**Background**

Churches, schools and small event crews film speakers and players with one operator or none. They need a pan-tilt-zoom camera that finds people and follows them by itself, standing on a base that charges it and can turn it without end. It is a premium product: picture and feel come before cost. We make components for camera equipment.

**Goals**

- 30,000 a year.
- Pan over at least 280°, tilt from 50° down to 25° up, and turn the picture upright to either side, all at 100°/s or more. The base turns the camera endlessly at 50°/s or more, charging as it goes.
- Quiet enough for a recorded speech, with no visible jerk when zoomed in.
- View across the corners of at least 80° at the wide end and at most 25° at the long end; f/2 or faster when wide.
- Five hours on the camera's own cells at 7.5 W, and two more from the base without mains.
- A light at the front shows when the camera is on air.

**Constraints**

- The base stands on 190 × 120 mm. Height stays under 250 mm in every head position. Camera and base weigh at most 1.8 kg.
- A hand may lean on the head with 100 N, or wrench it against the end of its pan or tilt with 4 N·m.
- The camera comes off by hand where the base stands. Camera and base each fit a 1/4-20 tripod screw to ISO 1222.
- USB-C, HDMI, 75 ohm BNC, Ethernet with PoE+, audio jacks and a microSD card, with all plugs usable at once.
- Indoor use, 0 to 40 °C.
- We neither grind lenses nor wind motors. Assembly is by hand with drivers, small presses and soldering irons; only the optics and the sensors may need a test bench.

---

## What the brief asks of each axis

The camera has three axes of its own (pan, tilt, roll), and the base adds a fourth. I take 120°/s for the first three and 60°/s for the base, each reached in 0.1 s. The hand sets the structure: 100 N down on the head, or 4 N·m at a stop.

## Main choices

| Question | Taken | Set aside, and why |
|---|---|---|
| Pan range | ±175° between stops, so the harness passes unbroken | Endless, like the base: four video lanes would have to cross sliding contacts, and even the base's three-way slip ring (12.5 mm) does not enter the 7 mm pan bore |
| Head support | One arm, 13.5 mm thick | Two arms: the head already reaches 39 mm from the pan axis on its free side, so a second arm would end at 52.5 mm, outside the body's 48.75 mm |
| Drive | Direct, 1:1 | Gears: 0.2° of backlash is 1% of the 22° view at the long end, and gears are heard |
| Base outline | Oblong, 107 mm wide | Round: the cells' far corners lie 72.6 mm from the axis, so it would be about 149 mm across, against 120 allowed |
| Power to the camera | Three concentric rings on sprung pins | A keyed plug: a camera screwed onto a stud stops at any angle |
| Zoom | Groups that move inside a fixed barrel | An extending barrel: it would shift the head's balance |

## Head height and balance

The head is 65 mm across and 97.5 mm long. Its rounded rear edge sweeps 60 mm about the tilt axis. That axis lies 61 mm above the turntable, which leaves 1 mm.

The roll motor, its board and most of the frame sit behind the tilt axis. A brass ring of 85 g, centred 33.6 mm ahead of it, gives 0.085 × 9.81 × 0.0336 = 0.028 N·m. Without the ring, the tilt motor would spend its whole rating on holding the head level. With it, no brake is needed.

## Torque needed and given

The inertias come from estimated masses: 0.42 kg for the head, 1.2 kg for all that the base turns.

| Axis | To accelerate | Rated |
|---|---|---|
| Base | 0.02 N·m | 0.13 N·m |
| Pan | 0.015 N·m | 0.06 N·m |
| Tilt | 0.011 N·m, plus 0.008 for 2 mm of imbalance | 0.027 N·m |
| Roll | 0.001 N·m | 0.028 N·m |

For pan, 5 kPa of air-gap shear × 2π × 17.65² mm² × 6 mm gives 0.059 N·m. Windings of 12 ohm take 4.8 V at 0.4 A, and back-EMF adds about 0.3 V, so 7.6 V suffices. Base and roll have torque to spare because their diameters follow from their bores: 12.6 mm round the slip ring, 7 mm for the harness.

Each shaft is hollow, so the angle sensor sits off the axis and faces the end of a ring magnet. Its 14 bits resolve 0.022°.

## A hand on the head

The load acts 32.5 mm from the nearer tilt bearing, and the bearings are 8.5 mm apart. The nearer one takes 100 × 41 / 8.5 = 482 N, against a static rating of about 590 N. A palm 10 mm further out brings 600 N, so the bearings must be larger or wider apart. The arm is an open channel with walls of 1.8 to 2.6 mm, thinned to 1.1 mm at the cover's rebate, and bends at roughly 30 MPa.

The 4 N·m wrench in pan is worse for the arm. It twists the open channel at about 67 MPa if the bonded cover carries nothing. It also puts 4 / 0.0085 = 471 N on each tilt bearing. In tilt, the stop takes 4 / 0.0172 = 233 N on 2.6 mm², a contact pressure of 89 MPa. Die-cast A380 yields near 160 MPa, about 92 MPa in shear.

## Lens inside a turning barrel

The lens is a 4.6 to 23 mm, f/1.8 to 3 zoom of twelve elements in four groups; the second zooms and the fourth focuses. An image of 9 mm gives 2 × atan(4.5 / 4.6) = 89° when wide and 22° when long. The lens rolls inside the fixed shell, so the outside stays round and still.

Each moving group has a 16 mm sleeve on a 2 mm rod. With 0.02 mm of play it tilts by about 0.07°. A spring of 0.2 to 0.45 N takes up the slack, and the stepper gives 0.8 N.

## Cells, heat and ports in the body

Two cells of 3.8 V and 5,000 mAh stand on either side of the pan drive. The main board lies below them, with the processor underneath. Its 4.5 W crosses a thermal pad at a loss of about 3 K into a finned sink. A blower draws air in through one side grille and out through the other.

The ports are in the body's rear wall, so pan, tilt and roll never move a plugged cable. The BNC socket is nutted to a wall of the chassis, which takes the cable's pull.

The sockets are spaced for common plugs: HDMI of 21 × 11 mm, USB-C of 12.4 × 6.5 mm, BNC of 15 mm and audio of 10 mm. The HDMI plug needs 10.5 mm from its middle to the BNC plug's ring and has 11.5 mm. Up to the middle of the USB-C plugs it needs 5.5 + 3.25 = 8.75 mm and has 9 mm. On its other side, half an Ethernet plug needs 5.9 mm and has 7.5 mm. The two audio jacks are 11.5 mm apart; the nearer one needs 5 mm to the corner of a USB-C plug and has 5.2 mm. Two serial jacks in the same row would leave 8 to 9 mm from jack to jack; the brief does not ask for them, so there are none.

## Getting the camera off a base that spins

The platter turns freely, so unscrewing the camera would only turn it. A sprung pin in the base's tail is pressed in 3.5 mm and catches one of four teeth under the platter. A silicone ring near the platter's rim keeps the camera from working loose.

## Materials and processes at 30,000 a year

| Pieces | Material | Process, and what it asks |
|---|---|---|
| Body shell, turntable arm, head shell, base floor, platter, chassis, head frame, lens cradle | Aluminium A380 | Die-cast; draft of 0.6° or more on most walls, machining on seats, pilots, bores and threads |
| Base housing and panel, bottom cover, port panel, cell trays | PC-ABS V0 | Moulded; gates out of sight |
| Grilles, arm cover, hub ring, rear cap | PC-ABS | Moulded and painted; gates out of sight |
| Lens barrels, carriers, bezel, light guides | PC | Moulded; carrier sleeves reamed |
| Bearing hubs, bells, front rim | Aluminium 6061-T6 | Turned |
| Shafts | Stainless steel 303 | Turned, journals ground |
| Balance ring | Brass C360 | Turned from tube |
| Heat sink | Aluminium 6063-T6 | Sawn from an extrusion |
| Pads, cushions, gasket | Silicone, rubber, foam | Cut on steel-rule dies |

Glass, stators, rotors, bearings, slip ring, cells, blower, lens steppers and electrical sockets are bought.

## Cables

A four-wire bus and a micro-coaxial video lead run from the main board up the pan shaft, under the turntable, up the arm and through the tilt and roll shafts to the sensor. The bus calls at the tilt and roll boards; pan has its own lead. Leads between two halves of a housing have service loops.

The feed to the camera passes a slip ring rated at 2 A, which the supply's 3.5 A fuse would not protect in a short circuit. An electronic limiter on the base board therefore trips at 1.75 A; with an error of 10%, that is 1.58 to 1.93 A. The charger keeps its input to 1.5 A, so normal charging does not trip it.

## Assembly and service

1. Build each drive in two halves. The rotor ring goes in after the bell's steel screws, so its magnets cannot grab them.
2. Build the lens, with its sensor shimmed square on a test chart. Screw it to its cradle, and join that to the head frame through the roll drive.
3. Slide this core into the head shell; fit rim, balance ring and bezel.
4. Hang the head on the arm and the arm on the body. Fit cells and port board, then the chassis with the main board, from below.
5. Build the base from its floor up, and screw the camera on.

Inner bearing rings slip on their journals, so a drive comes apart once its nut is off. Four screws release the bottom cover.

## Check against the brief

| Target | Verdict |
|---|---|
| Pan, tilt, roll ranges | Met: ±160°, −60° to +32°, ±120° within the stops |
| Speeds | Base met by calculation: 60°/s. The others reach 120°/s if the harness's twist, still to be measured, stays under the 0.008 N·m that tilt has left |
| Endless turn with charging | Met: 12 V × 1.5 A = 18 W, of which the camera uses 7.5 W |
| Noise and jerk | To be tested; the blower is the likely source of noise. A sensor step is about 2 pixels of Full HD at the long end, so the inertial sensor must smooth it |
| View and aperture | Met by calculation: 89° to 22°, f/1.8 |
| Five hours | 38 Wh / 7.5 W = 5.07 h; no margin for ageing, to be tested. A 2% loss already misses it, so larger cells are needed |
| Two hours from the base | 24.5 Wh / 7.5 W = 3.3 h before losses, to be tested |
| On-air light | Met: a strip in the turntable's front |
| Footprint | Met: 167 × 107 mm with the lock button |
| Height | Met: 219.5 mm at the worst tilt |
| Mass | Budget 1,516 g; estimates reach 1.6 kg. To be weighed |
| 100 N and 4 N·m | To be tested once the tilt bearings are changed; bearing and arm have the least margin |
| Removal, tripod screws | Tripod screws met: 1/4-20 sockets in both. The torque that frees the camera from the silicone ring is still to be measured |
| Sockets, all plugs at once | Met by calculation, for plugs up to the sizes given with the ports |
| 0 to 40 °C | To be tested, after a heat sum for the charging cells (usually 45 °C at most) |
| Hand assembly | Met if the circuit boards come populated: screws, small presses, adhesive and a few soldered leads; lens, sensor and encoders go to a test bench |
| Cost | Not costed |

Weak spots that stay open:

- Endless turning winds up any cable plugged into the camera, so it suits wireless or card recording. The buyer must be asked whether that will do; if not, the controller has to limit the turns.
- The PC lens barrel grows about 0.07 mm over 20 K, which focus must correct. Whether its 0.4 mm of spare travel at the wide end is enough must be worked out.

design.py (build123d, millimetres) builds the pieces and their assembly, and ends with product, the parts list, where each made piece names the folder of its shop programs. Its other words: bodies: what moves as one, the first standing still; joins: how the copies of a body hold; joints: a tree, each at 0 in the pose drawn; stops: copies that meet at the end of a range; followers: pushed along until they touch; springs: their two ends; cables: drawn only; order: each copy with the way it comes from, and how far; show: about six seconds of the product at work; yearly: how many are made in a year; spec: the ratings, loads, sizes and flows of such a product; drives: what moves each axis; tools: tool points with their payload; tolerances: datums, sizes and fits that matter, by piece. Part 1 of 4:

FILE: design.py
"""Three-axis auto-tracking camera on its rotating charging base."""

import functools
import math
from dataclasses import dataclass

from build123d import *


# ---- Pose
BASE_TURN = 23  # the base's nose against the camera's front
TILT_UP = 4

# ---- Drafts
DRAFT = 1  # mouldings
DRAFT_FINE = 0.7  # moulded ribs, bosses and bores
DRAFT_OUT = 1.5  # die castings, outside and deep cores
DRAFT_IN = 3  # die castings, inside
DRAFT_LOW = 5  # die castings, shallow pockets

# ---- Screws: pitch, tap drill, clearance hole
THREADS = {1.6: (0.35, 1.25, 1.8), 2: (0.4, 1.6, 2.2), 2.5: (0.45, 2.05, 2.7), 6.35: (1.27, 5.1, 6.6)}
PAN_HEADS = {1.6: (3.2, 1.3), 2: (4, 1.6), 2.5: (5, 2.1), 1.7: (3.2, 1.41), 2.2: (4.2, 1.83)}
SUNK_HEAD = 2.24  # ISO 10642 head over thread diameter
PILOTS = {1.7: 1.35, 2.2: 1.75}  # for thread-forming screws
BOND, BEARING_BOND, LOOSE_BOND = 0.04, 0.03, 0.12  # play on the diameter of a bonded seat: turned, of a bearing, moulded or large
SLIP_FIT = 0.012  # of a ground journal in its bearings, so that the inner ring slides under the wave washer
HEAT_PAD, HEAT_GAP = 1.5, 1.2  # a thermal pad and the gap that it fills
ROOT = 0.5  # inside corners of castings and mouldings
LEAD_IN = 0.4  # at the mouth of a bored pilot
RACEWAY = 0.35  # depth of the groove in a bearing's inner ring


@dataclass(frozen=True)
class Drive:
    """A direct drive. Its z runs from the output face to the tail"""

    shaft: float
    collar: float  # its end covers the bearing's abutment size, and touches only the inner ring
    bore: float
    pitch: float
    bearing: float
    bearing_width: float
    inner_ring: float
    stator: float
    stack: float
    rotor: float
    screw: float
    bell_circle: float
    flange_circle: float
    nut_flats: float
    magnet: float
    tooth: float  # the motor's iron: a tooth's width, and the thickness of the stator's yoke, of a tooth's shoe and of the rotor's ring
    yoke: float
    shoe: float
    iron: float
    coil: float  # the winding's thickness beside a tooth

    floor = 2.5  # of the bell
    head_height = 1.5  # the shaft's head is the pilot in the driven link
    first_bearing = 3
    core = 4.2
    winding = 1.2
    air_gap = 0.3
    flange_thickness = 3
    wall = 2  # of the link that carries the flange
    washer = 0.8  # half its free height, so that 0.35 of tolerance leaves over half the preload
    nut = 2.4
    relief = 0.8  # between the shaft's shoulder and its thread
    magnet_height = 2.5
    magnet_gap = 1.5  # to the board of its sensor
    lead_hole = 2.5
    bell_angles = (45, 135, 225, 315)
    flange_angles = (30, 150, 270)

    bell = property(lambda s: s.rotor + 1.6)
    head = property(lambda s: s.shaft + 5)
    press = property(lambda s: max(0.05, round(0.004 * s.collar, 2)))  # of the collar in the bell
    tube = property(lambda s: s.bearing + 2)
    spigot = property(lambda s: s.bearing + 3)
    thread = property(lambda s: s.shaft - 1)
    thread_root = property(lambda s: s.thread - 1.4 * s.pitch)
    rim = property(lambda s: s.core + s.stack + 0.5)
    flange = property(lambda s: s.stack + 6)
    back = property(lambda s: s.flange + s.flange_thickness)
    tail = property(lambda s: s.back + 1.5)
    shoulder = property(lambda s: s.tail + s.washer)
    magnet_at = property(lambda s: s.shoulder + s.nut)
    end = property(lambda s: s.magnet_at + s.magnet_height)
    board = property(lambda s: s.end + s.magnet_gap)


BASE_DRIVE = Drive(17, 19.4, 12.6, 0.5, 26, 5, 19.9, 52, 6, 61, 2.5, 21, 24, 22, 26, tooth=5.4, yoke=2.7, shoe=1.2, iron=2.7, coil=1.5)
PAN_DRIVE = Drive(10, 12.4, 7, 0.5, 19, 5, 12.9, 35, 6, 40, 2.5, 14, 15.5, 14, 14, tooth=3, yoke=1.5, shoe=0.8, iron=1.4, coil=1.5)
TILT_DRIVE = Drive(8, 10, 5, 0.5, 16, 5, 10.6, 26, 6, 30, 2, 10, 12, 14, 14.5, tooth=2.3, yoke=1.1, shoe=0.7, iron=1.1, coil=1.5)
ROLL_DRIVE = Drive(10, 11.2, 7, 0.5, 15, 4, 11.6, 28, 5, 32.4, 2, 11.5, 13, 14, 14, tooth=2.3, yoke=1.2, shoe=0.7, iron=1.2, coil=1.2)
# Radii of the angle sensors. They lie inside the rims of their magnets, which sit on brass nuts, clear of the radial field's zero just outside the rim
BASE_SENSOR_R, JOINT_SENSOR_R = 12.4, 6.7
SLOTS, POLES = 12, 14
BOARD = 1.0  # thickness of the small boards
JOINT_BOARD_D, JOINT_BOARD_HOLE, JOINT_BOARD_SLOT = 34, 8, 6
JOINT_BOARD_NOTCH = (10.5, 4.6)  # for the motor's lead: radius of its end, and width
POST_CIRCLE, POST_ANGLES, POST_D = 14, (90, 210, 330), 3.6  # under each joint board

# ---- Base: a stadium, nose to -y
BASE_CENTRES = 28.5
BASE_R, BASE_BOTTOM, BASE_EAVES, BASE_LEAN, BASE_WALL = 53.5, 3, 32, 3, 2
ROOF_R, ROOF_TOP, ROOF_HOLE = 44.5, 36.3, 43.5
PANEL_HALF, PANEL_TOP, PANEL_PROUD, PANEL_CORNER = 34, 28, 0.6, 2.5
BASE_LAMP_Z, BASE_LAMP_PITCH, BASE_LAMP_D = 21.5, 3.9, 1.8
BASE_LAMP_HOLE = 2  # at the panel's face
PANEL_LAP = 1.8  # of the panel's frame behind the housing's wall
KEY_Z, KEY_D, KEY_GAP, KEY_FACE, KEY_FLANGE = 18.8, 9.6, 0.24, 53, 50.3
KEY_BOARD_X, KEY_BOARD_SIZE, KEY_RIB_Y = 46.2, (24, 13), 10.6
SWITCH_SIZE, KEY_TRAVEL, KEY_PLAY = (3, 2.5, 1.6), 0.25, 0.3  # the play keeps a switch from being held down
BASE_USB_MOUTH, USB_WINDOW = 52.9, (9.6, 3.8)  # a USB-C plug seats only if the mouth is within 0.4 of the outside
PAD = 1  # rubber sheet
FOOT_Y, FOOT_SIZE, FOOT_CORNER = 40, (60, 46), 6  # each pad lies all round a tripod socket
BASE_SCREWS = [(x, y) for x in (-38, 38) for y in (-36, 36)]
BASE_POST_TOP, BASE_POST_FLOOR = 20, 2
BASE_SOCKET_Y, VIDEO_PIN = 36.5, (14, 5.1, 4)  # a tripod plate's pin to ISO 1222: distance from the screw, its hole's size and depth
BASE_CELL_Y, BASE_CELL_Z, CRADLE_X, ROUND_CELL = 55, 13.5, 20, (18.4, 68)
CELL_BAND, CELL_BAND_GRIP = (1.3, 10), 0.4  # foam round a cell: thickness and width, and how far the cradles squeeze it
CELL_END_PAD, CELL_END_GAP = (10, 1.5), 1.1  # foam on each end of a cell, and its room before the stop
BASE_OUTPUT, PILLAR_RECESS = 30, 1
BASE_BOARD_TOP = BASE_OUTPUT - BASE_DRIVE.board
BASE_BOARD_SCREWS = [(-34, -13), (-34, 13), (38, -13), (38, 13)]
PLATTER_R, PLATTER_TOP, PLATTER_SKIN, PLATTER_SKIRT = 43, 36, 2, 32
CONTACT_RADII, CONTACT_PIN_D = (16, 20.5, 25), 3  # feed, ground and commands
TRIPOD = 6.35  # 1/4-20 UNC
SOCKET_D, SOCKET_FLANGE, SOCKET_SHOULDER, SOCKET_LENGTH = 9.5, 13, 6.5, 8
LOCK_Z, LOCK_PIN_D, LOCK_TIP, LOCK_TRAVEL = 26.3, 4, 43.5, 3.5  # the pin lies in the base's tail and points at the platter's axis
LOCK_BUTTON_D, LOCK_BUTTON_Y, LOCK_TOOTH = 6.5, (78.8, 84.3), (38.5, 42.6, 3)  # tooth: inner and outer radius, width
LOCK_RIBS, LOCK_RIB, LOCK_GROOVE = (44.45, 50.05), 1.4, 49.4
LOCK_CLIP, LOCK_SPRING = (3.2, 7, 0.6), (0.5, 5.6, 14)  # clip: groove, outside, thickness; spring: wire, outside, coils
SLIP_RING_D, SLIP_RING_Z, SLIP_RING_STEM = 12.5, (13, 24), (5, 11)  # stem: diameter and lower end
ANCHOR_R, ANCHOR_ARM, ANCHOR_ROOF, ANCHOR_SLOT = 3.8, (17, 6), 1, 27  # its tube; its arm's length and width, and the arm's roof; the board's slot

# ---- Body: z from its underside, front to -y
BODY_Z = PLATTER_TOP + PAD
BODY_HALF, BODY_R = 48.75, 30
FOOT_TOP, FOOT_HALF, FOOT_TAPER = 5.5, 47.9, 24
DECK, DECK_SKIN, BODY_WALL, COVER_WALL = 53, 1.8, 1.4, 1.5
VENT_Z, VENT_LENGTH, VENT_HEIGHT, VENT_SLOTS, VENT_BAR = 14.5, 52.4, 6.6, 16, 1.1
CARD_Z, CARD_RECESS, CARD_RECESS_DEPTH, CARD_SLOT = 23.2, (13, 4.6), 0.6, (11.8, 1.7)  # the slot takes a microSD card, 11 x 1
LAMP_Z, LAMP_PITCH, LAMP_WIDTH, LAMP_HEIGHTS = 15.3, 4.5, 1.3, (2.3, 3.2, 3.2, 2.3)
LAMP_BOARD_SIZE, GUIDE_FLANGE, GUIDE_POSTS = (25, 9), 1, 1.4
PORT_HALF, PORT_TOP, PORT_FACE, PORT_CORNER = 28, 50.5, 46.6, 2.5
PORT_BACK = PORT_FACE - COVER_WALL
PORT_SCREWS, PORT_FOOT_SCREW = [(0, 47)], (0, 9)  # x, z: one in the shell and one in the chassis
BODY_SCREWS = [(x, y) for x in (-32, 32) for y in (-37, 37)]
COVER_SCREWS = [(x, y) for x in (-22, 22) for y in (-33, 33)]
CHASSIS_Z, CHASSIS_HALF, COVER_BOSS = (4, 5.6), 44, 2.4
TRIPOD_BOSS, TRIPOD_FACE = 14, CHASSIS_Z[1] - SOCKET_SHOULDER  # level with the squeezed foot, it bears the tripod screw's pull
CONTACT_BOARD_D, CONTACT_BOARD_Z = 55, 0.2
PLUG_WINDOW, LEAD_WINDOW = (12, 14, -19), (8, 7, -29)  # in the cover and in the chassis: width, length and y
MAIN_Z, MAIN_THICKNESS, MAIN_HALF = 20, 1.6, 44.6
MAIN_TOP = MAIN_Z + MAIN_THICKNESS
PORT_BOARD_Z, PORT_BOARD_SCREWS = 30, [(-22.5, 33.6), (22.5, 33.6)]
CELL_X, CELL_SIZE, CELL_CORNER, CELL_WRAP = 34.6, (19.5, 60, 25), 5, 0.2
CUSHION_SIZE, CUSHION_ROOM = (18, 56, 1), 0.7
TRAY_WALL, TRAY_PLAY, TRAY_RIM, TRAY_FEET = 1, 0.2, 2, (8.5, 21)  # the feet stand on either side of the card holder
PROCESSOR_AT, PROCESSOR_SIZE = (23, 0), (17, 2)
SINK_X, SINK_HALF, SINK_TOP, SINK_SCREW_Y = (10, 42), 20, MAIN_Z - PROCESSOR_SIZE[1] - HEAT_GAP, 17.6
BLOWER_X, BLOWER_Z, BLOWER_SIZE, BLOWER_EAR = -13, 9, (40, 10), 17
DUCT_HALF, BAFFLE_X = 22.6, 8.4
RJ45_X, HDMI_X, BNC_X, USB_XS, USB_RISE = -19, -1, 18, (-20.5, -6.5), 4.3  # so far apart that all plugs go in at once
BNC_BARREL, BNC_ROOM = 10.5, 15  # free length, and the room for the plug's coupling ring
BNC_FACE = 103.5 - BODY_HALF - BNC_BARREL
BNC_THREAD, BNC_NUT, BNC_WALL = 12, (14, 2), (17, 1.65)  # nut: across flats and thickness; the chassis's wall: width and thickness
BNC_SEAT = BNC_FACE - BNC_NUT[1]
BNC_SHOULDER = BNC_SEAT - BNC_WALL[1]
CARD_X, CARD_POCKET, CARD_HOLDER = -46.5, 12.5, 1.4  # the holder's mouth, depth and height: a latched card stands 0.85 out of its recess, for a fingertip to push
JACK_XS, POWER_KEY_X, POWER_KEY_D = (2.5, 14), 22.5, 4.6  # the jacks lie beside the USB plugs, not over them
JACK_Z, BNC_Z, HDMI_Z, RJ45_Z = PORT_BOARD_Z + BOARD + 2.5, MAIN_Z - 6.9, MAIN_Z - 3.1, MAIN_Z - 6.7
SIDE_SWITCH_SIZE, POWER_KEY_STEM = (3, 1.6, 3), 1.5
POWER_SWITCH_TIP = POWER_KEY_STEM + KEY_PLAY
POWER_KEY_Z, POWER_SWITCH_AT = PORT_BOARD_Z + BOARD + 0.8, (POWER_KEY_X, PORT_BACK - POWER_SWITCH_TIP - 2.1)
USB_SHELL, RAISED_USB = (8.94, 3.16, 7.3), 9.5  # USB Type-C receptacle, mouth 8.34 x 2.56; the raised one's depth
# The sockets' shells are soldered through the board by four legs: half their spread, and their rows behind the mouth
USB_LEGS, RAISED_USB_LEGS, HDMI_LEGS, RJ45_LEGS = (4, (3.5, 6.5)), (4, (3.6, 8.4)), (6.9, (3.6, 8)), (7.3, (4.5, 12.5))
LEG_D, LEG_HOLE, SOCKET_MOUTH = 0.8, 1, PORT_FACE - 0.2
PAN_OUTPUT = 54
PAN_STOP, PAN_STOP_RADII = 175, (23.5, 32)

# ---- Turntable and arm, in the body's frame
GAP = 0.4
TABLE_R, TABLE_TOP, TABLE_SKIN, TABLE_WALL, TABLE_EDGE = 46, 61.5, 1.8, 1.7, 0.8
TALLY_Z, TALLY_WINDOW, TALLY_STRIP = 57.5, (59.2, 4.8), (56, 1.7)
TALLY_MARK = 0.3  # depth of the V that marks the front
TALLY_PIP = (28.8, 32.6, 1.1)  # behind each end of the window: its x, its tip's distance ahead of the pan axis, and its diameter
TALLY_BOARD_Z, TALLY_BOARD_RADII, TALLY_BOARD_HALF = 58.3, (33, 42.4), 40
ARM_IN, ARM_HALF, ARM_ROOT, ARM_WALL = 32.5, 18.2, 2.5, 1.8
ARM_COVER_HALF, ARM_COVER_FOOT, ARM_COVER = 17, 64.6, 1.2
TILT_Z, HUB_R, HUB_IN, HUB_OUT, CAP_D, CAP_THICKNESS = 122.5, 20.1, 30, 46.5, 31, 0.8
DIMPLE_X, DIMPLE_BALL, DIMPLE_CIRCLE, DIMPLE_ARCS = 43.3, 3, 20.8, ((24, 29), (38, 51))  # on the hub: the ball's path, and each dimple's angles from the top toward the front
HUB_BORE, DRIVE_BORE = 18.3, 18.6  # radii of the hub's outer and inner mouths
HARNESS_X, HARNESS_HOLE = 40.8, 5
TILT_OUTPUT = 20.5
TILT_STOP, TILT_STOP_RADII, TILT_LUG = 90, (16.45, 17.9), 30  # each lug takes so many degrees

# ---- Head: z along the lens from the tilt axis, x toward the arm
HEAD_X, HEAD_R, HEAD_FRONT, HEAD_BACK, HEAD_EDGE = -6.5, 32.5, 45.5, -52, 3.5
RING_Z, RING_WIDTH = 32.7, 0.8
NECK_R, NECK_BLEND, NECK_END = 19.6, 6, HUB_IN - GAP - HEAD_X
SHELL_BORE, SHELL_LEDGE, REAR_CAP_R, REAR_CAP = 30.85, -48.8, 27.5, 1.2
REAR_CAP_PILOT = (19.3, 20.3)  # radii at the crest of the ring that centres the cap
RIM_THREAD, RIM_PITCH, RIM_TAIL, RIM_BORE, RIM_MOUTH, RIM_STEP = 63, 0.75, 28, 30.1, 31.3, 42
BEZEL_R, BEZEL_Z, NAME_RING_R = 24, 38.2, 20.8
BEZEL_STEPS, STEP_DRAFT = 12, 10  # steps against glare on the bezel's cone
SHELL_DRAFT, WEIGHT_Z = 0.6, 27.8
ROLL_OUTPUT = -25
ROLL_STOP, ROLL_STOP_RADII, ROLL_LUG = 135, (18.5, 21.5), 10
FRAME_R, FRAME_POST_CIRCLE, FRAME_POST_ANGLES = 29.2, 24.2, (50, 130, 230, 310)
FRAME_SPIGOT, REGISTER = 52.8, 1.4  # milled on the frame's posts, and the depth of its turned seat in the shell
NECK_BORE, NECK_BORE_END = TILT_DRIVE.bell + 1.1, 24

# ---- Lens, in the head's frame
BARREL_R, BARREL_WALL, BARREL_MOUTH, BARREL_END, MASK_R, MASK_HALF = 22, 1.3, 23, 33.4, 15.4, 12
SKIRT_END = BARREL_END - 1.8  # the front ring's skirt stops short of the barrel's gate
PLATE_Z, BACK_PLATE_Z, SENSOR_BOARD_Z = (6, 7.5), (-14.5, -13), -18
ZOOM_RODS, FOCUS_RODS, ROD_Z = (18.1, (60, 240)), (18.1, (300, 120)), (-13.5, 28.5)  # the first rod of each pair guides a sleeve, the second a fork
ROD_D, ROD_PLAY, FORK_PLAY, ROD_POST = 2, 0.02, 0.02, 4.05  # the sleeve's play comes off the rod, and the fork has as much again
ZOOM_MOTOR, FOCUS_MOTOR, LENS_MOTOR_D, LENS_NUT_D, LEAD_SCREW = (16.2, 90), (16.2, 270), 8, 4.2, 20
NUT_FLATS, NUT_PLAY, NUT_ENDS, NUT_PRONG = 3.3, 0.1, (0.8, 1.8), (1.2, 4.6)  # the nut's neck; its collar and its cone; a prong's width, and its length to the nut
ZOOM_Z, ZOOM_RANGE, FOCUS_Z, FOCUS_RANGE = (9.4, 25.4), (-0.2, 13.6), (-8.4, 7.6), (-0.4, 6.5)  # each sleeve, and its travel from the wide end
BIAS_SPRING = (0.18, 2.9, 26)  # wire, outside, coils: 0.2 to 0.45 N hold each carrier against one flank of its screw and one side of its rod
ZOOM_HOME, FOCUS_HOME, HOME_SIZE, HOME_SLOT, FLAG = (18.1, 38), (10.6, 28), (2.6, 3.6, 3), (1.6, 2), 1  # light barriers, and the flags that enter them
BARREL_SCREWS, CRADLE_SCREWS = (18.6, (135, 315)), (19.4, (45, 165, 225, 345))
SENSOR_SCREWS, SENSOR_BOARD_D, SENSOR_SIZE, FILTER_SIZE = (13.2, (90, 220, 320)), 41, (15, 13, 2), (13, 11, 0.5)
SENSOR_SHIM, GASKET_WIDTH, GASKET = 0.2, 1.8, 0.75
LENS_PILOT, LENS_PILOT_PLAY = (35, 1.1), 0.1  # four arcs behind the back plate, which enter a bore between the cradle's posts: diameter and height
CRADLE_PLATE, FILTER_SEAT, CELL_LIP = 2, BACK_PLATE_Z[1] - 0.3, 0.6
LEAD_WAY, LEAD_WAY_D = (17.5, 0.5), 4  # x, y: the lens leads pass the plates here
# A 4.6 to 23 mm f/1.8 to 3 zoom of four groups, whose stop is the iris and whose image of 9 mm lies on the sensor's face, behind the filter.
# Each group pairs a dense flint with its crowns and so is achromatic. Only the barrel distortion at the wide end is left to the processor.
# Focal length, and the travels of the zoom and focus groups that give it for a far subject:
TRACKING = [(4.6, 0, 0), (7, 4.65, 1.032), (10.3, 8.22, 2.242), (15.3, 11.04, 3.726), (23, 13.25, 5.6)]
FRONT_VERTEX, IRIS_R = 39.5, 3.4  # the iris closes to 3.05 from 10 mm on
# Diameter, air in front, thickness, radius of the front and rear face (plus: centre toward the sensor), their clear radii, index, Abbe number
ELEMENTS = [
    (43, 0, 1.3, (50, 34.1), (20.6, 19.5), 1.986, 16.5),
    (32, 0.15, 6.8, (17.05, 56.3), (15, 14.2), 1.755, 51.2),
    (21, 0.7, 0.6, (118, 7.57), (9.7, 6.7), 1.882, 37.2),  # zoom group
    (14, 1, 0.6, (11.2, 12.2), (6, 5.45), 1.768, 49.2),
    (13, 3.7, 0.6, (-11.8, 27.3), (5.3, 5.55), 1.851, 40.1),
    (12, 0.15, 1.65, (37.2, -24.5), (5.55, 5.55), 1.986, 16.5),
    (10, 14.25, 1.45, (13.35, -21.4), (3.8, 3.8), 1.618, 63.4),  # behind the iris
    (9, 0.15, 0.6, (111, 21.85), (3.8, 3.85), 2.002, 19.3),
    (13, 8, 2.2, (8.77, 24.1), (5.95, 5.8), 1.697, 55.5),  # focus group
    (12, 0.15, 4, (6.12, -29.9), (5.35, 4.95), 1.497, 81.6),
    (11, 0.15, 0.6, (-45.4, 21.35), (4.5, 4.1), 2.001, 25.5),
    (10, 0.65, 0.6, (35, 11.5), (4, 3.5), 1.882, 37.2),
]
FRONT_GROUP, ZOOM_GROUP, IRIS_GROUP, FOCUS_GROUP = (1, 2), (3, 4, 5, 6), (7, 8), (9, 10, 11, 12)
# The moulded aspheres: terms in the fourth, sixth, eighth and tenth power of the radius, front and rear
ASPHERES = {
    2: ((-6.734e-6, -5.58e-8, -1.22e-10, -2.46e-13), (7.764e-6, -1.5e-7, 5.32e-10, -4.08e-13)),
    3: ((9.619e-5, -1.85e-6, 2.99e-8, -4.21e-11), (-3.471e-4, 1.09e-5, -9.27e-7, 1.22e-8)),
    4: ((3.512e-4, 2.43e-6, 5.84e-7, -2.33e-8), (5.315e-4, 5.08e-6, 9.26e-7, -1.35e-8)),
    5: ((-1.858e-4, 9.28e-6, -4.2e-7, 7.1e-9), (-1.201e-4, 7.17e-6, -3.36e-7, 2.23e-9)),
    8: ((-2.044e-3, 6.58e-5, -1.69e-6, 2.3e-8), (-2.122e-3, 7.8e-5, -2.44e-6, 4.35e-8)),
    10: ((5.767e-5, -1.1e-5, 7.47e-7, -2.66e-8), (-9.547e-4, 4.09e-5, -1.83e-7, -6.01e-9)),
    12: ((-7.689e-3, 6.93e-4, -2.05e-5, 2.23e-7), (-5.233e-3, 8.43e-4, -3.71e-5, 1.47e-6)),
}

# ---- Plugs on the boards: x, y, the way the mouth faces, and the side (1 on top)
PLUGS = {
    "Base": {"front cell": (31, -21.3, -90, 1), "rear cell": (31, 21.3, 90, 1), "motor": (36, 0, 180, 1), "slip ring": (-38.5, 0, 0, 1), "key": (-41, -9, -90, 1), "lamps": (-27, -22.5, -90, 1)},
    "Key": {"lead": (0, -2.5, -90, -1)},
    "Lamp": {"lead": (0, 0, 0, -1)},
    "Contact": {"lead": (0, -20.5, -90, 1)},
    "Main": {"left cell": (-11.8, -30.5, 180, 1), "right cell": (11.8, -30.5, 0, 1), "dock": (7, -29, 180, -1), "blower": (-39, -6, 0, -1), "lamps": (0, -35.8, -90, 1),
             "ports": (6, 35, 90, 1), "pan": (3, -13.5, -90, 1), "bus": (-6, -13.5, -90, 1), "video": (17.2, -14.5, -90, 1), "left antenna": (8, 12.5, 0, 1), "right antenna": (8, 6.5, 0, 1)},
    "Port": {"lead": (0, 33, 90, -1)},
    "Joint": {"bus in": (6.7, -9.6, 180, -1), "bus out": (0, 8.3, -90, -1), "motor": (-9.9, 6.7, -120, -1), "tally": (-6.6, -8, 0, -1)},
    "Tally": {"lead": (20.4, -30.3, 34, -1)},
    "Sensor": {"lens": (11.3, 2, 0, -1), "video": (-10.5, 0, 0, -1), "bus": (0, -7.2, 90, -1)},
}

CUT = Mode.SUBTRACT
UP, DOWN = (0, 0, 1), (0, 0, -1)
FRONT = Plane.XZ  # x, z as they are; its normal points to the front
REAR = Plane(origin=(0, 0, 0), x_dir=(-1, 0, 0), z_dir=(0, 1, 0))
LEFT = Plane(origin=(0, 0, 0), x_dir=(0, -1, 0), z_dir=(-1, 0, 0))
RIGHT = Plane.YZ
HUB_PLANE = Plane(origin=(0, 0, TILT_Z), x_dir=(0, 1, 0), z_dir=(1, 0, 0))


# ---------------------------------------------------------------- Features that recur
def slope(degrees):
    return math.tan(math.radians(degrees))


def polar(radius, degrees):
    return radius * math.cos(math.radians(degrees)), radius * math.sin(math.radians(degrees))


def around(radius, angles):
    return [polar(radius, a) for a in angles]


def level(z):
    return Plane.XY.offset(z)


def sketch(plane, kind, *sizes, at=((0, 0),), **words):
    """One kind of outline on a plane, at one place or several."""
    with BuildSketch(plane, mode=Mode.PRIVATE) as drawn:
        with Locations(*at):
            kind(*sizes, **words)
    return drawn.sketch


def rounded_square(z, half):
    """The body's outline, grown or shrunk about the same corner centres."""
    return sketch(level(z), RectangleRounded, 2 * half, 2 * half, half - BODY_HALF + BODY_R)


def stadium(z, radius):
    return sketch(level(z), SlotCenterToCenter, 2 * BASE_CENTRES, 2 * radius, rotation=90)


def turned(*points, mode=Mode.ADD, plane=Plane.XY, start=0, arc=360):
    """Revolves (radius, z) points about the plane's normal."""
    corners = [plane.from_local_coords((*polar(r, start), z)) for r, z in points]
    return revolve(Face(Wire.make_polygon(corners)), Axis(plane.origin, plane.z_dir), arc, mode=mode)


def ring(inner, outer, root, tip, draft=0, **words):
    """An annular wall between two radii, which hold at its tip."""
    more = abs(tip - root) * slope(draft)
    return turned((inner, tip), (outer, tip), (outer + more, root), (max(inner - more, 0), root), **words)


def posts(places, d, root, tip, draft=0, mode=Mode.ADD, plane=Plane.XY):
    """Round posts, or cored holes; d holds at the tip."""
    height, way = abs(tip - root), plane.z_dir * math.copysign(1, tip - root)
    feet = [Plane(plane.from_local_coords((x, y, root)), z_dir=way) for x, y in places]
    if draft:
        add([Solid.make_cone(d / 2 + height * slope(draft), d / 2, height, foot) for foot in feet], mode=mode)
    else:
        add([Solid.make_cylinder(d / 2, height, foot) for foot in feet], mode=mode)


def rib(start, end, width, root, tip, draft=0, mode=Mode.ADD, plane=Plane.XY):
    """A straight rib, or a pocket, from one point to another; its sizes hold at the tip."""
    a, b = Vector(*start), Vector(*end)
    along = (b - a).normalized()
    across = Vector(-along.Y, along.X)
    faces = []
    for z, more in ((root, abs(tip - root) * slope(draft)), (tip, 0)):
        p, q, half = a - along * more, b + along * more, across * (width / 2 + more)
        faces.append(Face(Wire.make_polygon([plane.from_local_coords((c.X, c.Y, z)) for c in (p - half, q - half, q + half, p + half)])))
    if draft:
        return loft(faces, ruled=True, mode=mode)
    return extrude(faces[0], abs(tip - root), plane.z_dir * math.copysign(1, tip - root), mode=mode)


def block(x0, x1, y0, y1, root, tip, **words):
    return rib((x0, (y0 + y1) / 2), (x1, (y0 + y1) / 2), abs(y1 - y0), root, tip, **words)


def lug(radii, first, last, root, tip, plane=Plane.XY):
    """A stop lug. Its flanks lie on two radial lines 1.2 below its tip, where it meets its mate."""
    rate = math.degrees(slope(DRAFT_OUT) / radii[0])
    more, wider, narrower = abs(tip - root) * slope(DRAFT_OUT), (abs(tip - root) - 1.2) * rate, 1.2 * rate
    faces = []
    for z, (inner, outer), (a, b) in ((root, (radii[0] - more, radii[1] + more), (first - wider, last + wider)), (tip, radii, (first + narrower, last - narrower))):
        near, far = ([plane.from_local_coords((*polar(r, t), z)) for t in (a, (a + b) / 2, b)] for r in (inner, outer))
        faces.append(Face(Wire([Edge.make_line(near[0], far[0]), Edge.make_three_point_arc(*far), Edge.make_line(far[2], near[2]), Edge.make_three_point_arc(*near[::-1])])))
    loft(faces, ruled=True)


def blend_roots(builder, z, way):
    """Rounds the feet of all walls, ribs and bosses that stand on a level, toward way."""
    standing = [face for face in builder.faces() if way * (face.center().Z - z) > 0.01]
    fillet({edge for face in standing for edge in face.edges() if all(abs((edge @ t).Z - z) < 1e-4 for t in (0, 0.5, 1))}, ROOT)


@dataclass(frozen=True)
class Drilled:
    at: Vector
    along: Vector
    d: float
    depth: float
    thread: float = 0
    thread_depth: float = 0
    countersink: float = 0
    reamed: bool = False


def holes(places, z, way, d, depth, plane=Plane.XY, **words):
    return [Drilled(plane.from_local_coords((x, y, z)), plane.z_dir * way, d, depth, **words) for x, y in places]


def tapped(places, z, way, size, thread_depth, depth=None, plane=Plane.XY):
    return holes(places, z, way, THREADS[size][1], depth or thread_depth + 1, plane, thread=size, thread_depth=thread_depth)


def sunk(places, z, way, size, depth, plane=Plane.XY, recess=0):
    return holes(places, z, way, THREADS[size][2], depth, plane, countersink=SUNK_HEAD * size + 2 * recess)


def drill(listed):
    """Drilled holes with their points, threads at the major diameter, and countersinks."""
    for h in listed:
        r = h.d / 2
        mouth = [(r, 0)]
        if h.thread:
            mouth = [(h.thread / 2, 0), (h.thread / 2, h.thread_depth), (r, h.thread_depth)]
        if h.countersink:
            mouth = [(h.countersink / 2, 0), (r, h.countersink / 2 - r)]
        turned((0, 0), *mouth, (r, h.depth), (0, h.depth + r * slope(31)), plane=Plane(h.at, z_dir=h.along), mode=CUT)


def leg_places(legs, mouth=Location()):
    """A socket's legs, about its mouth, which looks to +y."""
    half, rows = legs
    return [tuple((mouth * Pos(x, -y)).position)[:2] for x in (-half, half) for y in rows]


def drive_plane(z):
    """An upright drive: output face on top, its board's slot to the rear."""
    return Plane(origin=(0, 0, z), x_dir=(1, 0, 0), z_dir=DOWN)


BASE_PLANE, PAN_PLANE = drive_plane(BASE_OUTPUT), drive_plane(PAN_OUTPUT)
TILT_PLANE = HUB_PLANE.offset(TILT_OUTPUT)
NECK_PLANE = Plane(origin=(TILT_OUTPUT - HEAD_X, 0, 0), x_dir=DOWN, z_dir=(1, 0, 0))  # the tilt drive in the head's frame
ROLL_PLANE = Plane(origin=(0, 0, ROLL_OUTPUT), x_dir=(0, -1, 0), z_dir=DOWN)
STOCK = 0.3  # left on a casting's seats


def pilot_bore(pilot, seat, depth, plane=Plane.XY):
    """Takes a pilot with 0.03 of play, and has a lead-in at its seat."""
    r, way = (pilot + 0.03) / 2, math.copysign(1, depth)
    turned((0, seat - way), (r + LEAD_IN, seat - way), (r + LEAD_IN, seat), (r, seat + way * LEAD_IN), (r, seat + depth), (0, seat + depth), plane=plane, mode=CUT)


def stator_mount(drive, plane, machined):
    """On the link that carries a drive: posts for its joint board and the pilot bore for its hub."""
    inside = drive.back + drive.wall
    posts(around(POST_CIRCLE, POST_ANGLES), POST_D, inside - 0.5, drive.board, DRAFT_IN, plane=plane)
    if machined:
        pilot_bore(drive.spigot, drive.back, drive.wall + 1, plane)
    else:
        posts([(0, 0)], drive.spigot - 3 * STOCK, drive.back - 1, inside + 0.1, DRAFT_IN, mode=CUT, plane=plane)


def stator_mount_holes(drive, plane):
    inside = drive.back + drive.wall
    return (holes(around(drive.flange_circle, drive.flange_angles), inside, -1, THREADS[drive.screw][2], drive.wall + 0.5, plane)
            + holes([(drive.flange_circle, 0)], drive.back, 1, drive.lead_hole + 0.1, drive.wall + 0.5, plane, countersink=drive.lead_hole + 0.9)
            + tapped(around(POST_CIRCLE, POST_ANGLES), drive.board, -1, 1.6, 3.7, 4.8, plane))


# ---------------------------------------------------------------- Direct drives
def shaft_outline(d, stock=0):
    """Radius and z from the head to the tail, with so much left on the journal for grinding."""
    collar, journal = (d.collar + d.press) / 2, (d.shaft - SLIP_FIT) / 2 + stock
    return [(d.head / 2 - 0.3, -d.head_height), (d.head / 2, 0.3 - d.head_height), (d.head / 2, 0), (collar, 0),
            (collar, d.first_bearing - 0.3), (d.collar / 2 - 0.15, d.first_bearing), (journal, d.first_bearing),
            (journal, d.shoulder - 0.1 - stock), (journal - 0.1 - stock, d.shoulder), (d.thread / 2, d.shoulder), (d.thread / 2, d.end - 0.3), (d.thread / 2 - 0.3, d.end)]


def shaft_bore(d):
    """The harness bends over both mouths."""
    r = d.bore / 2
    return [(r + 0.2, d.end), (r, d.end - 0.2), (r, 0.6 - d.head_height), (r + 0.6, -d.head_height)]


def make_shaft(d):
    """Hollow for the harness, with a pilot head and a fine thread and a shoulder for the nut"""
    with BuildPart() as shaft:
        turned(*shaft_outline(d), *shaft_bore(d))
        ring(d.thread_root / 2, d.shaft, d.shoulder, d.shoulder + d.relief, mode=CUT)
    return shaft.part


def bell_bore(d):
    """From the rim to the output face: rotor seat, its shoulder, the floor, the shaft's seat."""
    seat = d.rotor / 2 + BOND / 2
    return [(seat + 0.3, d.rim), (seat, d.rim - 0.3), (seat, d.core - 0.5), (seat - 0.6, d.core - 0.5), (seat - 0.6, d.floor),
            (d.collar / 2, d.floor), (d.collar / 2, 0.4), (d.collar / 2 + 0.4, 0)]


def bell_holes(d):
    return sunk(around(d.bell_circle, d.bell_angles), d.floor, -1, d.screw, d.floor + 0.5)


def make_bell(d):
    """Carries the rotor ring on the shaft"""
    with BuildPart() as bell:
        turned((d.bell / 2 - 0.3, 0), (d.bell / 2, 0.3), (d.bell / 2, d.rim), *bell_bore(d))
        drill(bell_holes(d))
    return bell.part


def hub_outline(d):
    """From the nose to the tail: stator seat, its shoulder, flange, pilot."""
    stator_end = d.core + d.stack
    return [(d.tube / 2 - 0.3, d.first_bearing), (d.tube / 2, d.first_bearing + 0.3), (d.tube / 2, stator_end), (d.tube / 2 + 0.7, stator_end),
            (d.tube / 2 + 0.7, d.flange), (d.bell / 2 - 0.3, d.flange), (d.bell / 2, d.flange + 0.3), (d.bell / 2, d.back), (d.spigot / 2, d.back),
            (d.spigot / 2, d.tail - 0.3), (d.spigot / 2 - 0.3, d.tail)]


def hub_bore(d):
    """From the tail to the nose: two bearing seats and the shoulder between them."""
    r, near, far = (d.bearing + BEARING_BOND) / 2, d.first_bearing + d.bearing_width, d.tail - d.bearing_width
    return [(r + 0.3, d.tail), (r, d.tail - 0.3), (r, far), (r - 0.6, far), (r - 0.6, near), (r, near), (r, d.first_bearing + 0.3), (r + 0.3, d.first_bearing)]


def hub_holes(d):
    return (tapped(around(d.flange_circle, d.flange_angles), d.back, -1, d.screw, d.flange_thickness + 1)
            + holes([(d.flange_circle, 0)], d.back, -1, d.lead_hole, d.flange_thickness + 0.5, reamed=True))


def make_hub(d):
    """The bearing tube, which carries the stator, and its flange"""
    with BuildPart() as hub:
        turned(*hub_outline(d), *hub_bore(d))
        drill(hub_holes(d))
    return hub.part


def make_stator(d):
    """Twelve wound teeth with their shoes, on a yoke"""
    yoke, tip = d.tube / 2 + d.yoke, d.stator / 2
    neck = tip - d.shoe
    with BuildPart() as stator:
        with BuildSketch(level(d.core)):
            Circle(tip)
            Circle(neck, mode=CUT)
            with PolarLocations(tip, SLOTS, start_angle=180 / SLOTS):
                Rectangle(2 * d.shoe + 0.6, 1, mode=CUT)
            with PolarLocations((yoke + tip - 0.8) / 2, SLOTS):
                Rectangle(tip - yoke, d.tooth)
            Circle(yoke)
            Circle(d.tube / 2 + BOND / 2, mode=CUT)
        extrude(amount=d.stack)
        with BuildSketch(level(d.core - d.winding)):
            with PolarLocations((yoke + neck - 0.2) / 2, SLOTS):
                Rectangle(neck - yoke - 0.6, d.tooth + 2 * d.coil)
        extrude(amount=d.stack + 2 * d.winding)
    return stator.part


def make_rotor(d):
    """A steel ring with fourteen magnets"""
    inner, iron = d.stator / 2 + d.air_gap, d.rotor / 2 - d.iron
    with BuildPart() as rotor:
        with BuildSketch(level(d.core - 0.5)):
            Circle(d.rotor / 2)
            Circle(inner, mode=CUT)
            with PolarLocations((inner + iron - 0.5) / 2, POLES):
                Rectangle(iron - inner + 0.5, 0.8, mode=CUT)
        extrude(amount=d.stack + 1)
    return rotor.part


@functools.cache
def make_ring(bore, outside, height):
    with BuildPart() as plain:
        ring(bore / 2, outside / 2, 0, height)
    return plain.part


def raceway(radius, width):
    """Radius and z across the track of the balls."""
    return [(radius, 0.7 * width), (radius - RACEWAY, 0.55 * width), (radius - RACEWAY, 0.45 * width), (radius, 0.3 * width)]


@functools.cache
def make_inner_ring(d):
    """The half of a ball bearing that turns with the shaft"""
    bore, r, w = d.shaft / 2, d.inner_ring / 2, d.bearing_width
    with BuildPart() as inner:
        turned((bore, 0), (bore, w), (r, w), *raceway(r, w), (r, 0))
    return inner.part


@functools.cache
def make_outer_ring(d):
    """The half of a ball bearing that sits in the hub, with its row of balls as one ridge"""
    r, shield, w = d.bearing / 2, d.inner_ring / 2 + 0.2, d.bearing_width
    balls = raceway(d.inner_ring / 2 + 0.03, w)
    with BuildPart() as outer:
        turned((shield, 0), (r - 0.2, 0), (r, 0.2), (r, w - 0.2), (r - 0.2, w), (shield, w), (shield, balls[0][1]), *balls, (shield, balls[-1][1]))
    return outer.part


def make_shaft_nut(d):
    """Tightened on the shaft's shoulder, it preloads the bearings through the wave washer. It is of brass, which takes no flux from the magnet that it carries"""
    with BuildPart() as nut:
        with BuildSketch():
            RegularPolygon(d.nut_flats / 2, 6, major_radius=False)
            Circle(d.thread / 2, mode=CUT)
        extrude(amount=d.nut)
    return nut.part


@functools.cache
def make_lead_bush(d, length):
    """A hollow dowel with both ends chamfered"""
    r, bore = d / 2, d / 2 - 0.5
    with BuildPart() as bush:
        turned((bore, 0), (r - 0.3, 0), (r, 0.3), (r, length - 0.3), (r - 0.3, length), (bore, length))
    return bush.part


def make_joint_board():
    """Motor driver and angle sensor of one joint, slotted for the harness. The motor's lead comes through a notch, so that every plug lies on the outer face"""
    end, width = JOINT_BOARD_NOTCH
    with BuildPart() as board:
        with BuildSketch():
            Circle(JOINT_BOARD_D / 2)
            Circle(JOINT_BOARD_HOLE / 2, mode=CUT)
            Rectangle(JOINT_BOARD_SLOT, JOINT_BOARD_D, align=(Align.CENTER, Align.MAX), mode=CUT)
            with Locations((-end, 0)):
                RectangleRounded(JOINT_BOARD_D / 2, width, 1, align=(Align.MAX, Align.CENTER), mode=CUT)
            with Locations(*around(POST_CIRCLE, POST_ANGLES)):
                Circle(THREADS[1.6][2] / 2, mode=CUT)
        extrude(amount=BOARD)
    return board.part


# ---------------------------------------------------------------- Screws
def cross_recess(d, top):
    for start, end in (((-0.45 * d, 0), (0.45 * d, 0)), ((0, -0.45 * d), (0, 0.45 * d))):
        rib(start, end, 0.22 * d, top, top - 0.4 * d, mode=CUT)


@functools.cache
def make_pan_screw(d, length):
    head, height = PAN_HEADS[d]
    point = (0.1 * d, 0.8 * d) if d in PILOTS else (0.38 * d, 0.12 * d)
    with BuildPart() as screw:
        turned((0, -length), (point[0], -length), (d / 2, point[1] - length), (d / 2, 0), (head / 2, 0), (head / 2, 0.45 * height), (0.3 * head, height), (0, height))
        cross_recess(d, height)
    return screw.part


@functools.cache
def make_sunk_screw(d, length):
    head = SUNK_HEAD * d
    with BuildPart() as screw:
        turned((0, -length), (0.4 * d, -length), (d / 2, 0.1 * d - length), (d / 2, (d - head) / 2), (head / 2, 0), (0, 0))
        extrude(sketch(Plane.XY, RegularPolygon, 0.32 * d, 6, major_radius=False), -0.45 * d, mode=CUT)
    return screw.part


# ---------------------------------------------------------------- Base
def base_radius(z):
    return BASE_R - (z - BASE_BOTTOM) * slope(BASE_LEAN)


def base_wall(grown, bottom, top, mode=Mode.ADD):
    """The leaning wall's solid, grown or shrunk."""
    return extrude(stadium(bottom, base_radius(bottom) + grown), top - bottom, taper=BASE_LEAN, mode=mode)


def nose_wall(inner, outer, bottom, top):
    """A band that follows the round nose."""
    turned((base_radius(bottom) + inner, bottom), (base_radius(bottom) + outer, bottom), (base_radius(top) + outer, top), (base_radius(top) + inner, top),
           plane=Plane(origin=(0, -BASE_CENTRES, 0)), start=180, arc=180)


def roof(radius, eaves, top_radius, top, mode=Mode.ADD):
    """From the stadium up to the platter's circle."""
    c, corner = BASE_CENTRES, math.degrees(math.atan2(BASE_CENTRES, radius))
    low = [Edge.make_line((radius, -c, eaves), (radius, c, eaves)), Edge.make_three_point_arc((radius, c, eaves), (0, c + radius, eaves), (-radius, c, eaves)),
           Edge.make_line((-radius, c, eaves), (-radius, -c, eaves)), Edge.make_three_point_arc((-radius, -c, eaves), (0, -c - radius, eaves), (radius, -c, eaves))]
    turns = (-corner, corner, 180 - corner, 180 + corner, 360 - corner)
    high = [Edge.make_three_point_arc(*[(*polar(top_radius, t), top) for t in (a, (a + b) / 2, b)]) for a, b in zip(turns, turns[1:])]
    return loft([Face(Wire(low)), Face(Wire(high))], ruled=True, mode=mode)


def panel_outline(grown, bottom):
    """Seen from the nose, with round upper corners."""
    with BuildSketch(FRONT.offset(BASE_CENTRES + 30), mode=Mode.PRIVATE) as outline:
        top, foot = PANEL_HALF + grown, PANEL_HALF + grown + (PANEL_TOP - bottom) * slope(DRAFT)
        Polygon((-foot, bottom), (foot, bottom), (top, PANEL_TOP + grown), (-top, PANEL_TOP + grown), align=None)
        fillet(outline.vertices().group_by(Axis.Y)[-1], PANEL_CORNER + grown)
    return outline.sketch


BASE_USB_Z, BASE_USB = BASE_BOARD_TOP + USB_SHELL[1] / 2, Pos(BASE_USB_MOUTH, 0, BASE_BOARD_TOP) * Rot(0, 0, -90)
BASE_BOSS_TOP = 34
CRADLE_D = ROUND_CELL[0] + 2 * (CELL_BAND[0] - CELL_BAND_GRIP)
LOCK_SEAT = LOCK_RIBS[1] + LOCK_RIB + 0.05  # of the spring


def base_room(mode):
    """The housing's inside."""
    eaves = BASE_EAVES - 1.3
    base_wall(-BASE_WALL, BASE_BOTTOM, eaves, mode)
    roof(base_radius(eaves) - BASE_WALL, eaves, ROOF_HOLE, ROOF_TOP - 1.7, mode)
    posts([(0, 0)], 2 * ROOF_HOLE, ROOF_TOP - 1.7, ROOF_TOP + 1, mode=mode)
    block(BASE_R - 4, BASE_USB_MOUTH - 0.7, -5.5, 5.5, BASE_BOTTOM, BASE_USB_Z + 2.4, draft=DRAFT, mode=mode)  # room to hook the window over the socket


def base_mid_wall():
    """The housing's inside, grown into its wall."""
    eaves = BASE_EAVES - 0.8
    with BuildPart(mode=Mode.PRIVATE) as room:
        base_wall(-BASE_WALL / 2, BASE_BOTTOM, eaves)
        roof(base_radius(eaves) - BASE_WALL / 2, eaves, ROOF_HOLE + 0.5, ROOF_TOP - 0.9)
    return room.part

def make_base_housing():
    with BuildPart() as housing:
        edge = 0.6
        base_wall(0, BASE_BOTTOM, BASE_EAVES - edge)
        extrude(stadium(BASE_EAVES - edge, base_radius(BASE_EAVES - edge)), edge, taper=35)
        roof(base_radius(BASE_EAVES - edge) - edge * slope(35), BASE_EAVES, ROOF_R, ROOF_TOP)
        base_room(CUT)
        extrude(panel_outline(0.1, BASE_BOTTOM - 1), BASE_R + 2, mode=CUT)
        # Bosses for the floor's screws, and two grooved ribs that take the key's board and the finger's push
        posts(BASE_SCREWS, 4.4, BASE_BOSS_TOP, BASE_POST_TOP, DRAFT_FINE)
        posts(BASE_SCREWS, PILOTS[2.2] - 0.1, BASE_POST_TOP, BASE_BOSS_TOP - 0.8, DRAFT_FINE, CUT)
        with BuildPart():
            half, foot, back = KEY_BOARD_SIZE[0] / 2, KEY_Z - KEY_BOARD_SIZE[1] / 2, BOARD - KEY_BOARD_X
            for side in (-1, 1):
                block(-BASE_R, back + 1.2, side * (half + 0.35), side * (half + 1.55), ROOF_TOP, foot, draft=0.5)
                block(-KEY_BOARD_X - 1.3, back + 1.3, side * KEY_RIB_Y, side * (half + 1), ROOF_TOP, foot, draft=0.5)
            block(-KEY_BOARD_X - 0.12, back, -half - 0.1, half + 0.1, foot, foot + KEY_BOARD_SIZE[1], draft=0.5, mode=CUT)
            add(base_mid_wall(), mode=Mode.INTERSECT)
        with BuildPart():  # saddles that hold the cells down, and a box of ribs that guides the lock pin
            for y in (-BASE_CELL_Y, BASE_CELL_Y):
                for x in (-CRADLE_X, CRADLE_X):
                    rib((x, y - 6), (x, y + 6), 1.1, ROOF_TOP, BASE_CELL_Z + 7, 0.5)
                posts([(y, BASE_CELL_Z)], CRADLE_D, -CRADLE_X - 3, CRADLE_X + 3, mode=CUT, plane=RIGHT)
            foot, half = LOCK_Z - 3.4, LOCK_CLIP[1] / 2 + 1
            for y in LOCK_RIBS:
                block(-half - 0.5, half + 0.5, y, y + LOCK_RIB, ROOF_TOP, foot, draft=0.5)
            for side in (-1, 1):
                block(side * half, side * (half + 1.2), LOCK_RIBS[0], LOCK_RIBS[1] + LOCK_RIB, ROOF_TOP, foot, draft=0.5)
            add(base_mid_wall(), mode=Mode.INTERSECT)
        posts([(0, LOCK_Z)], LOCK_PIN_D + 0.2, LOCK_SEAT + 1, LOCK_RIBS[0] - 0.3, 0.5, CUT, REAR)
        posts([(0, LOCK_Z)], LOCK_BUTTON_D + 0.3, LOCK_BUTTON_Y[1], LOCK_BUTTON_Y[0] - 1, 0.5, CUT, REAR)
        posts([(0, KEY_Z)], KEY_D + KEY_GAP, KEY_FLANGE - 1, BASE_R + 1, mode=CUT, plane=LEFT)
        extrude(sketch(RIGHT.offset(BASE_R - 3), SlotOverall, *USB_WINDOW, at=[(0, BASE_USB_Z)]), 4, mode=CUT)
    return housing.part


BASE_GUIDE_Y = BASE_CENTRES + 48.7  # the flat that the light guide lies on


def lamp_places(pitch, z):
    return [((k - 1.5) * pitch, z) for k in range(4)]


def make_base_panel():
    with BuildPart() as panel:
        with BuildPart():
            nose_wall(-BASE_WALL - 0.05, PANEL_PROUD, BASE_BOTTOM, PANEL_TOP)
            extrude(panel_outline(0.08, BASE_BOTTOM - 1), BASE_R, taper=DRAFT_FINE, mode=Mode.INTERSECT)
        with BuildPart():  # a frame that is bonded behind the wall
            nose_wall(-BASE_WALL - 1.2, -BASE_WALL - 0.03, BASE_BOTTOM + 2, PANEL_TOP + 2)
            extrude(panel_outline(PANEL_LAP, BASE_BOTTOM + 2), BASE_R + 2, mode=Mode.INTERSECT)
            extrude(panel_outline(-1.5, BASE_BOTTOM), BASE_R + 2, mode=CUT)
        block(-9.5, 9.5, BASE_LAMP_Z - 2.6, BASE_LAMP_Z + 2.6, BASE_GUIDE_Y + 2, BASE_GUIDE_Y, draft=DRAFT, plane=FRONT)
        # The lamps' holes widen inward as the light guide's pins do, so each pin has 0.25 of play over its whole length
        posts(lamp_places(BASE_LAMP_PITCH, BASE_LAMP_Z), BASE_LAMP_HOLE, BASE_GUIDE_Y, BASE_GUIDE_Y + 4.5, DRAFT_FINE, CUT, FRONT)
    return panel.part


def guide_flange():
    """A light guide's flange, with two posts behind it for the lamp board."""
    extrude(sketch(Plane.XY, RectangleRounded, LAMP_BOARD_SIZE[0] - 1, 5, 1), -GUIDE_FLANGE)
    for side in (-1, 1):
        block(side * 10.5 - 0.7, side * 10.5 + 0.7, -2, 2, -GUIDE_FLANGE, -GUIDE_FLANGE - GUIDE_POSTS, draft=DRAFT)


def make_base_light_guide():
    with BuildPart() as guide:
        guide_flange()
        for x, _ in lamp_places(BASE_LAMP_PITCH, 0):
            face = BASE_CENTRES + math.sqrt((base_radius(BASE_LAMP_Z) + PANEL_PROUD) ** 2 - x ** 2)
            posts([(x, 0)], BASE_LAMP_D - 0.06, 0, face - BASE_GUIDE_Y, DRAFT_FINE)
    return guide.part


def make_lamp_board():
    """Four charge lamps"""
    with BuildPart() as board:
        extrude(sketch(Plane.XY, RectangleRounded, *LAMP_BOARD_SIZE, 1), BOARD)
    return board.part


def make_key_board():
    """The switch and the lamp behind the base key"""
    with BuildPart() as board:
        extrude(sketch(Plane.XY, RectangleRounded, *KEY_BOARD_SIZE, 1), BOARD)
    return board.part


def make_base_key():
    """z runs outward from the base's middle; the lamp shines through a shallow dimple."""
    r, stem = KEY_D / 2, KEY_BOARD_X + SWITCH_SIZE[2] + KEY_PLAY
    with BuildPart() as key:
        turned((0, stem), (0.9, stem), (0.95, KEY_FACE - 1.3), (r - 1.25, KEY_FACE - 1.3), (r - 1.2, KEY_FLANGE - 1.2), (r + 1.2, KEY_FLANGE - 1.2), (r + 1.2, KEY_FLANGE),
               (r, KEY_FLANGE), (r - 0.03, KEY_FACE - 0.3), (r - 0.3, KEY_FACE), (0.7, KEY_FACE), (0.6, KEY_FACE - 0.25), (0, KEY_FACE - 0.25))
    return key.part


def make_switch(length, width, height):
    """A tactile switch's case, with a bore for its plunger, whose tip belongs at the height"""
    with BuildPart() as switch:
        extrude(sketch(Plane.XY, Rectangle, length, width), height - 0.4)
        posts([(0, 0)], 1.05, height, height - 0.9 - KEY_TRAVEL, mode=CUT)
    return switch.part


@functools.cache
def make_plunger():
    with BuildPart() as plunger:
        posts([(0, 0)], 1, 0, -0.9)
    return plunger.part


BASE_SOCKETS = [(0, -BASE_SOCKET_Y), (0, BASE_SOCKET_Y)]
VIDEO_PINS = [(side * VIDEO_PIN[0], side * BASE_SOCKET_Y) for side in (-1, 1)]
BASE_PILLARS = [(x, -y) for x, y in around(BASE_DRIVE.flange_circle, BASE_DRIVE.flange_angles)]


def base_floor_holes():
    return (sunk(BASE_PILLARS, PAD, 1, 2.5, BASE_OUTPUT - BASE_DRIVE.back, recess=PILLAR_RECESS)
            + holes(BASE_SCREWS, BASE_POST_TOP, -1, 2.4, BASE_POST_FLOOR + 1)
            + holes(BASE_SOCKETS, PAD, 1, SOCKET_D - 0.1, SOCKET_SHOULDER + 1)
            + tapped(BASE_BOARD_SCREWS, BASE_BOARD_TOP - BOARD, -1, 2, BASE_BOARD_TOP))


def make_base_floor(machined=True):
    """Its tapered edge shows as the dark foot."""
    with BuildPart() as floor:
        extrude(stadium(BASE_BOTTOM, BASE_R - 1), -1, taper=DRAFT_IN)
        extrude(stadium(BASE_BOTTOM - 1, BASE_R - 1 - slope(DRAFT_IN)), PAD + 1 - BASE_BOTTOM, taper=50)
        extrude(stadium(BASE_BOTTOM, BASE_R - BASE_WALL - 0.15), 1.5, taper=DRAFT_LOW)
        extrude(stadium(BASE_BOTTOM + 1.5, BASE_R - BASE_WALL - 1.7), -1.8, taper=2 * DRAFT_LOW, mode=CUT)
        posts(BASE_SCREWS, 8, BASE_BOTTOM - 0.5, BASE_POST_TOP, 2.5)
        posts(BASE_SCREWS, 5, PAD, BASE_POST_TOP - BASE_POST_FLOOR, 2.5, CUT)
        posts(VIDEO_PINS, VIDEO_PIN[1] + 3, BASE_BOTTOM - 0.5, PAD + VIDEO_PIN[2] + 1.5, DRAFT_LOW)
        posts(VIDEO_PINS, VIDEO_PIN[1], PAD, PAD + VIDEO_PIN[2], DRAFT_IN, CUT)
        posts(BASE_PILLARS, 5.6, BASE_BOTTOM - 0.5, BASE_OUTPUT - BASE_DRIVE.back + (0 if machined else STOCK), DRAFT_IN)
        posts(BASE_BOARD_SCREWS, 4.6, BASE_BOTTOM - 0.5, BASE_BOARD_TOP - BOARD, DRAFT_LOW)
        posts(BASE_SOCKETS, SOCKET_FLANGE, BASE_BOTTOM - 0.5, PAD + SOCKET_SHOULDER, DRAFT_LOW)
        posts(BASE_SOCKETS, SOCKET_D - 2, PAD, PAD + SOCKET_SHOULDER, DRAFT_LOW, CUT)
        for y in (-BASE_CELL_Y, BASE_CELL_Y):
            for x in (-CRADLE_X, CRADLE_X):
                rib((x, y - 10.5), (x, y + 10.5), 1.6, BASE_BOTTOM - 0.5, BASE_CELL_Z - 5, DRAFT_LOW)
            for side in (-1, 1):  # end stops
                x = side * (ROUND_CELL[1] / 2 + CELL_END_GAP + 0.8)
                rib((x, y - 4), (x, y + 4), 1.6, BASE_BOTTOM - 0.5, BASE_CELL_Z - 2, DRAFT_IN)
            posts([(y, BASE_CELL_Z)], CRADLE_D, -CRADLE_X - 3, CRADLE_X + 3, mode=CUT, plane=RIGHT)
        blend_roots(floor, BASE_BOTTOM - 0.3, 1)
        if machined:
            drill(base_floor_holes())
    return floor.part


def lock_pin_outline():
    """From the tip to the button; z runs outward from the platter's axis."""
    r, (back, face) = LOCK_PIN_D / 2, LOCK_BUTTON_Y
    return [(r - 0.3, LOCK_TIP), (r, LOCK_TIP + 0.3), (r, back), (LOCK_BUTTON_D / 2, back), (LOCK_BUTTON_D / 2, face - 0.4), (LOCK_BUTTON_D / 2 - 0.4, face)]


def make_lock_pin():
    """Pressed flush with the base's tail, it catches a tooth of the platter, so that the camera screws on and off where the base stands"""
    outline, (groove, _, clip) = lock_pin_outline(), LOCK_CLIP
    with BuildPart() as pin:
        turned((0, outline[0][1]), *outline, (0, outline[-1][1]))
        ring(groove / 2, LOCK_PIN_D, LOCK_GROOVE, LOCK_GROOVE + clip + 0.05, mode=CUT)
    return pin.part


def make_lock_clip():
    """DIN 6799"""
    groove, outside, thickness = LOCK_CLIP
    with BuildPart() as clip:
        ring(groove / 2, outside / 2, 0, thickness)
        block(-1.4, 1.4, 0, outside, 0, thickness, mode=CUT)
    return clip.part


@functools.cache
def make_coil_spring(wire, outside, coils, length):
    """At its fitted length"""
    height = length - wire
    with BuildPart() as spring:
        with BuildLine():
            path = Helix(height / coils, height, (outside - wire) / 2, center=(0, 0, wire / 2))
        with BuildSketch(Plane(path @ 0, z_dir=path % 0)):
            Circle(wire / 2)
        sweep(is_frenet=True)
    return spring.part


def socket_outline():
    return [(SOCKET_D / 2 - 0.4, 0), (SOCKET_D / 2, 0.4), (SOCKET_D / 2, SOCKET_SHOULDER), (SOCKET_FLANGE / 2, SOCKET_SHOULDER), (SOCKET_FLANGE / 2, SOCKET_LENGTH)]


@functools.cache
def make_tripod_socket():
    """1/4-20 UNC to ISO 1222. A straight knurl, raised 0.1 a side, keeps it from turning"""
    with BuildPart() as socket:
        turned(*socket_outline(), (TRIPOD / 2, SOCKET_LENGTH), (TRIPOD / 2, 0))
    return socket.part


FOOT_HOLES = [(0, SOCKET_D + 1.5), (VIDEO_PIN[0], VIDEO_PIN[1] + 1.4)]  # x and diameter, in line with the socket


@functools.cache
def make_foot_pad():
    """Grips the table, and seats the base flat on a tripod plate"""
    with BuildPart() as pad:
        extrude(sketch(Plane.XY, RectangleRounded, *FOOT_SIZE, FOOT_CORNER), PAD)
        for x, d in FOOT_HOLES:
            posts([(x, BASE_SOCKET_Y - FOOT_Y)], d, 0, PAD, mode=CUT)
    return pad.part


PLATTER_PAD, CAMERA_FOOT = (37.5, 42), (29, 37)  # radii
CONTACT_PINS = [(r, 0) for r in CONTACT_RADII]


def make_platter_pad():
    """Keeps the camera from unscrewing"""
    return make_ring(2 * PLATTER_PAD[0], 2 * PLATTER_PAD[1], PAD)


def make_camera_foot():
    """The camera stands on this ring, on a table or on the platter"""
    return make_ring(2 * CAMERA_FOOT[0], 2 * CAMERA_FOOT[1], PAD)
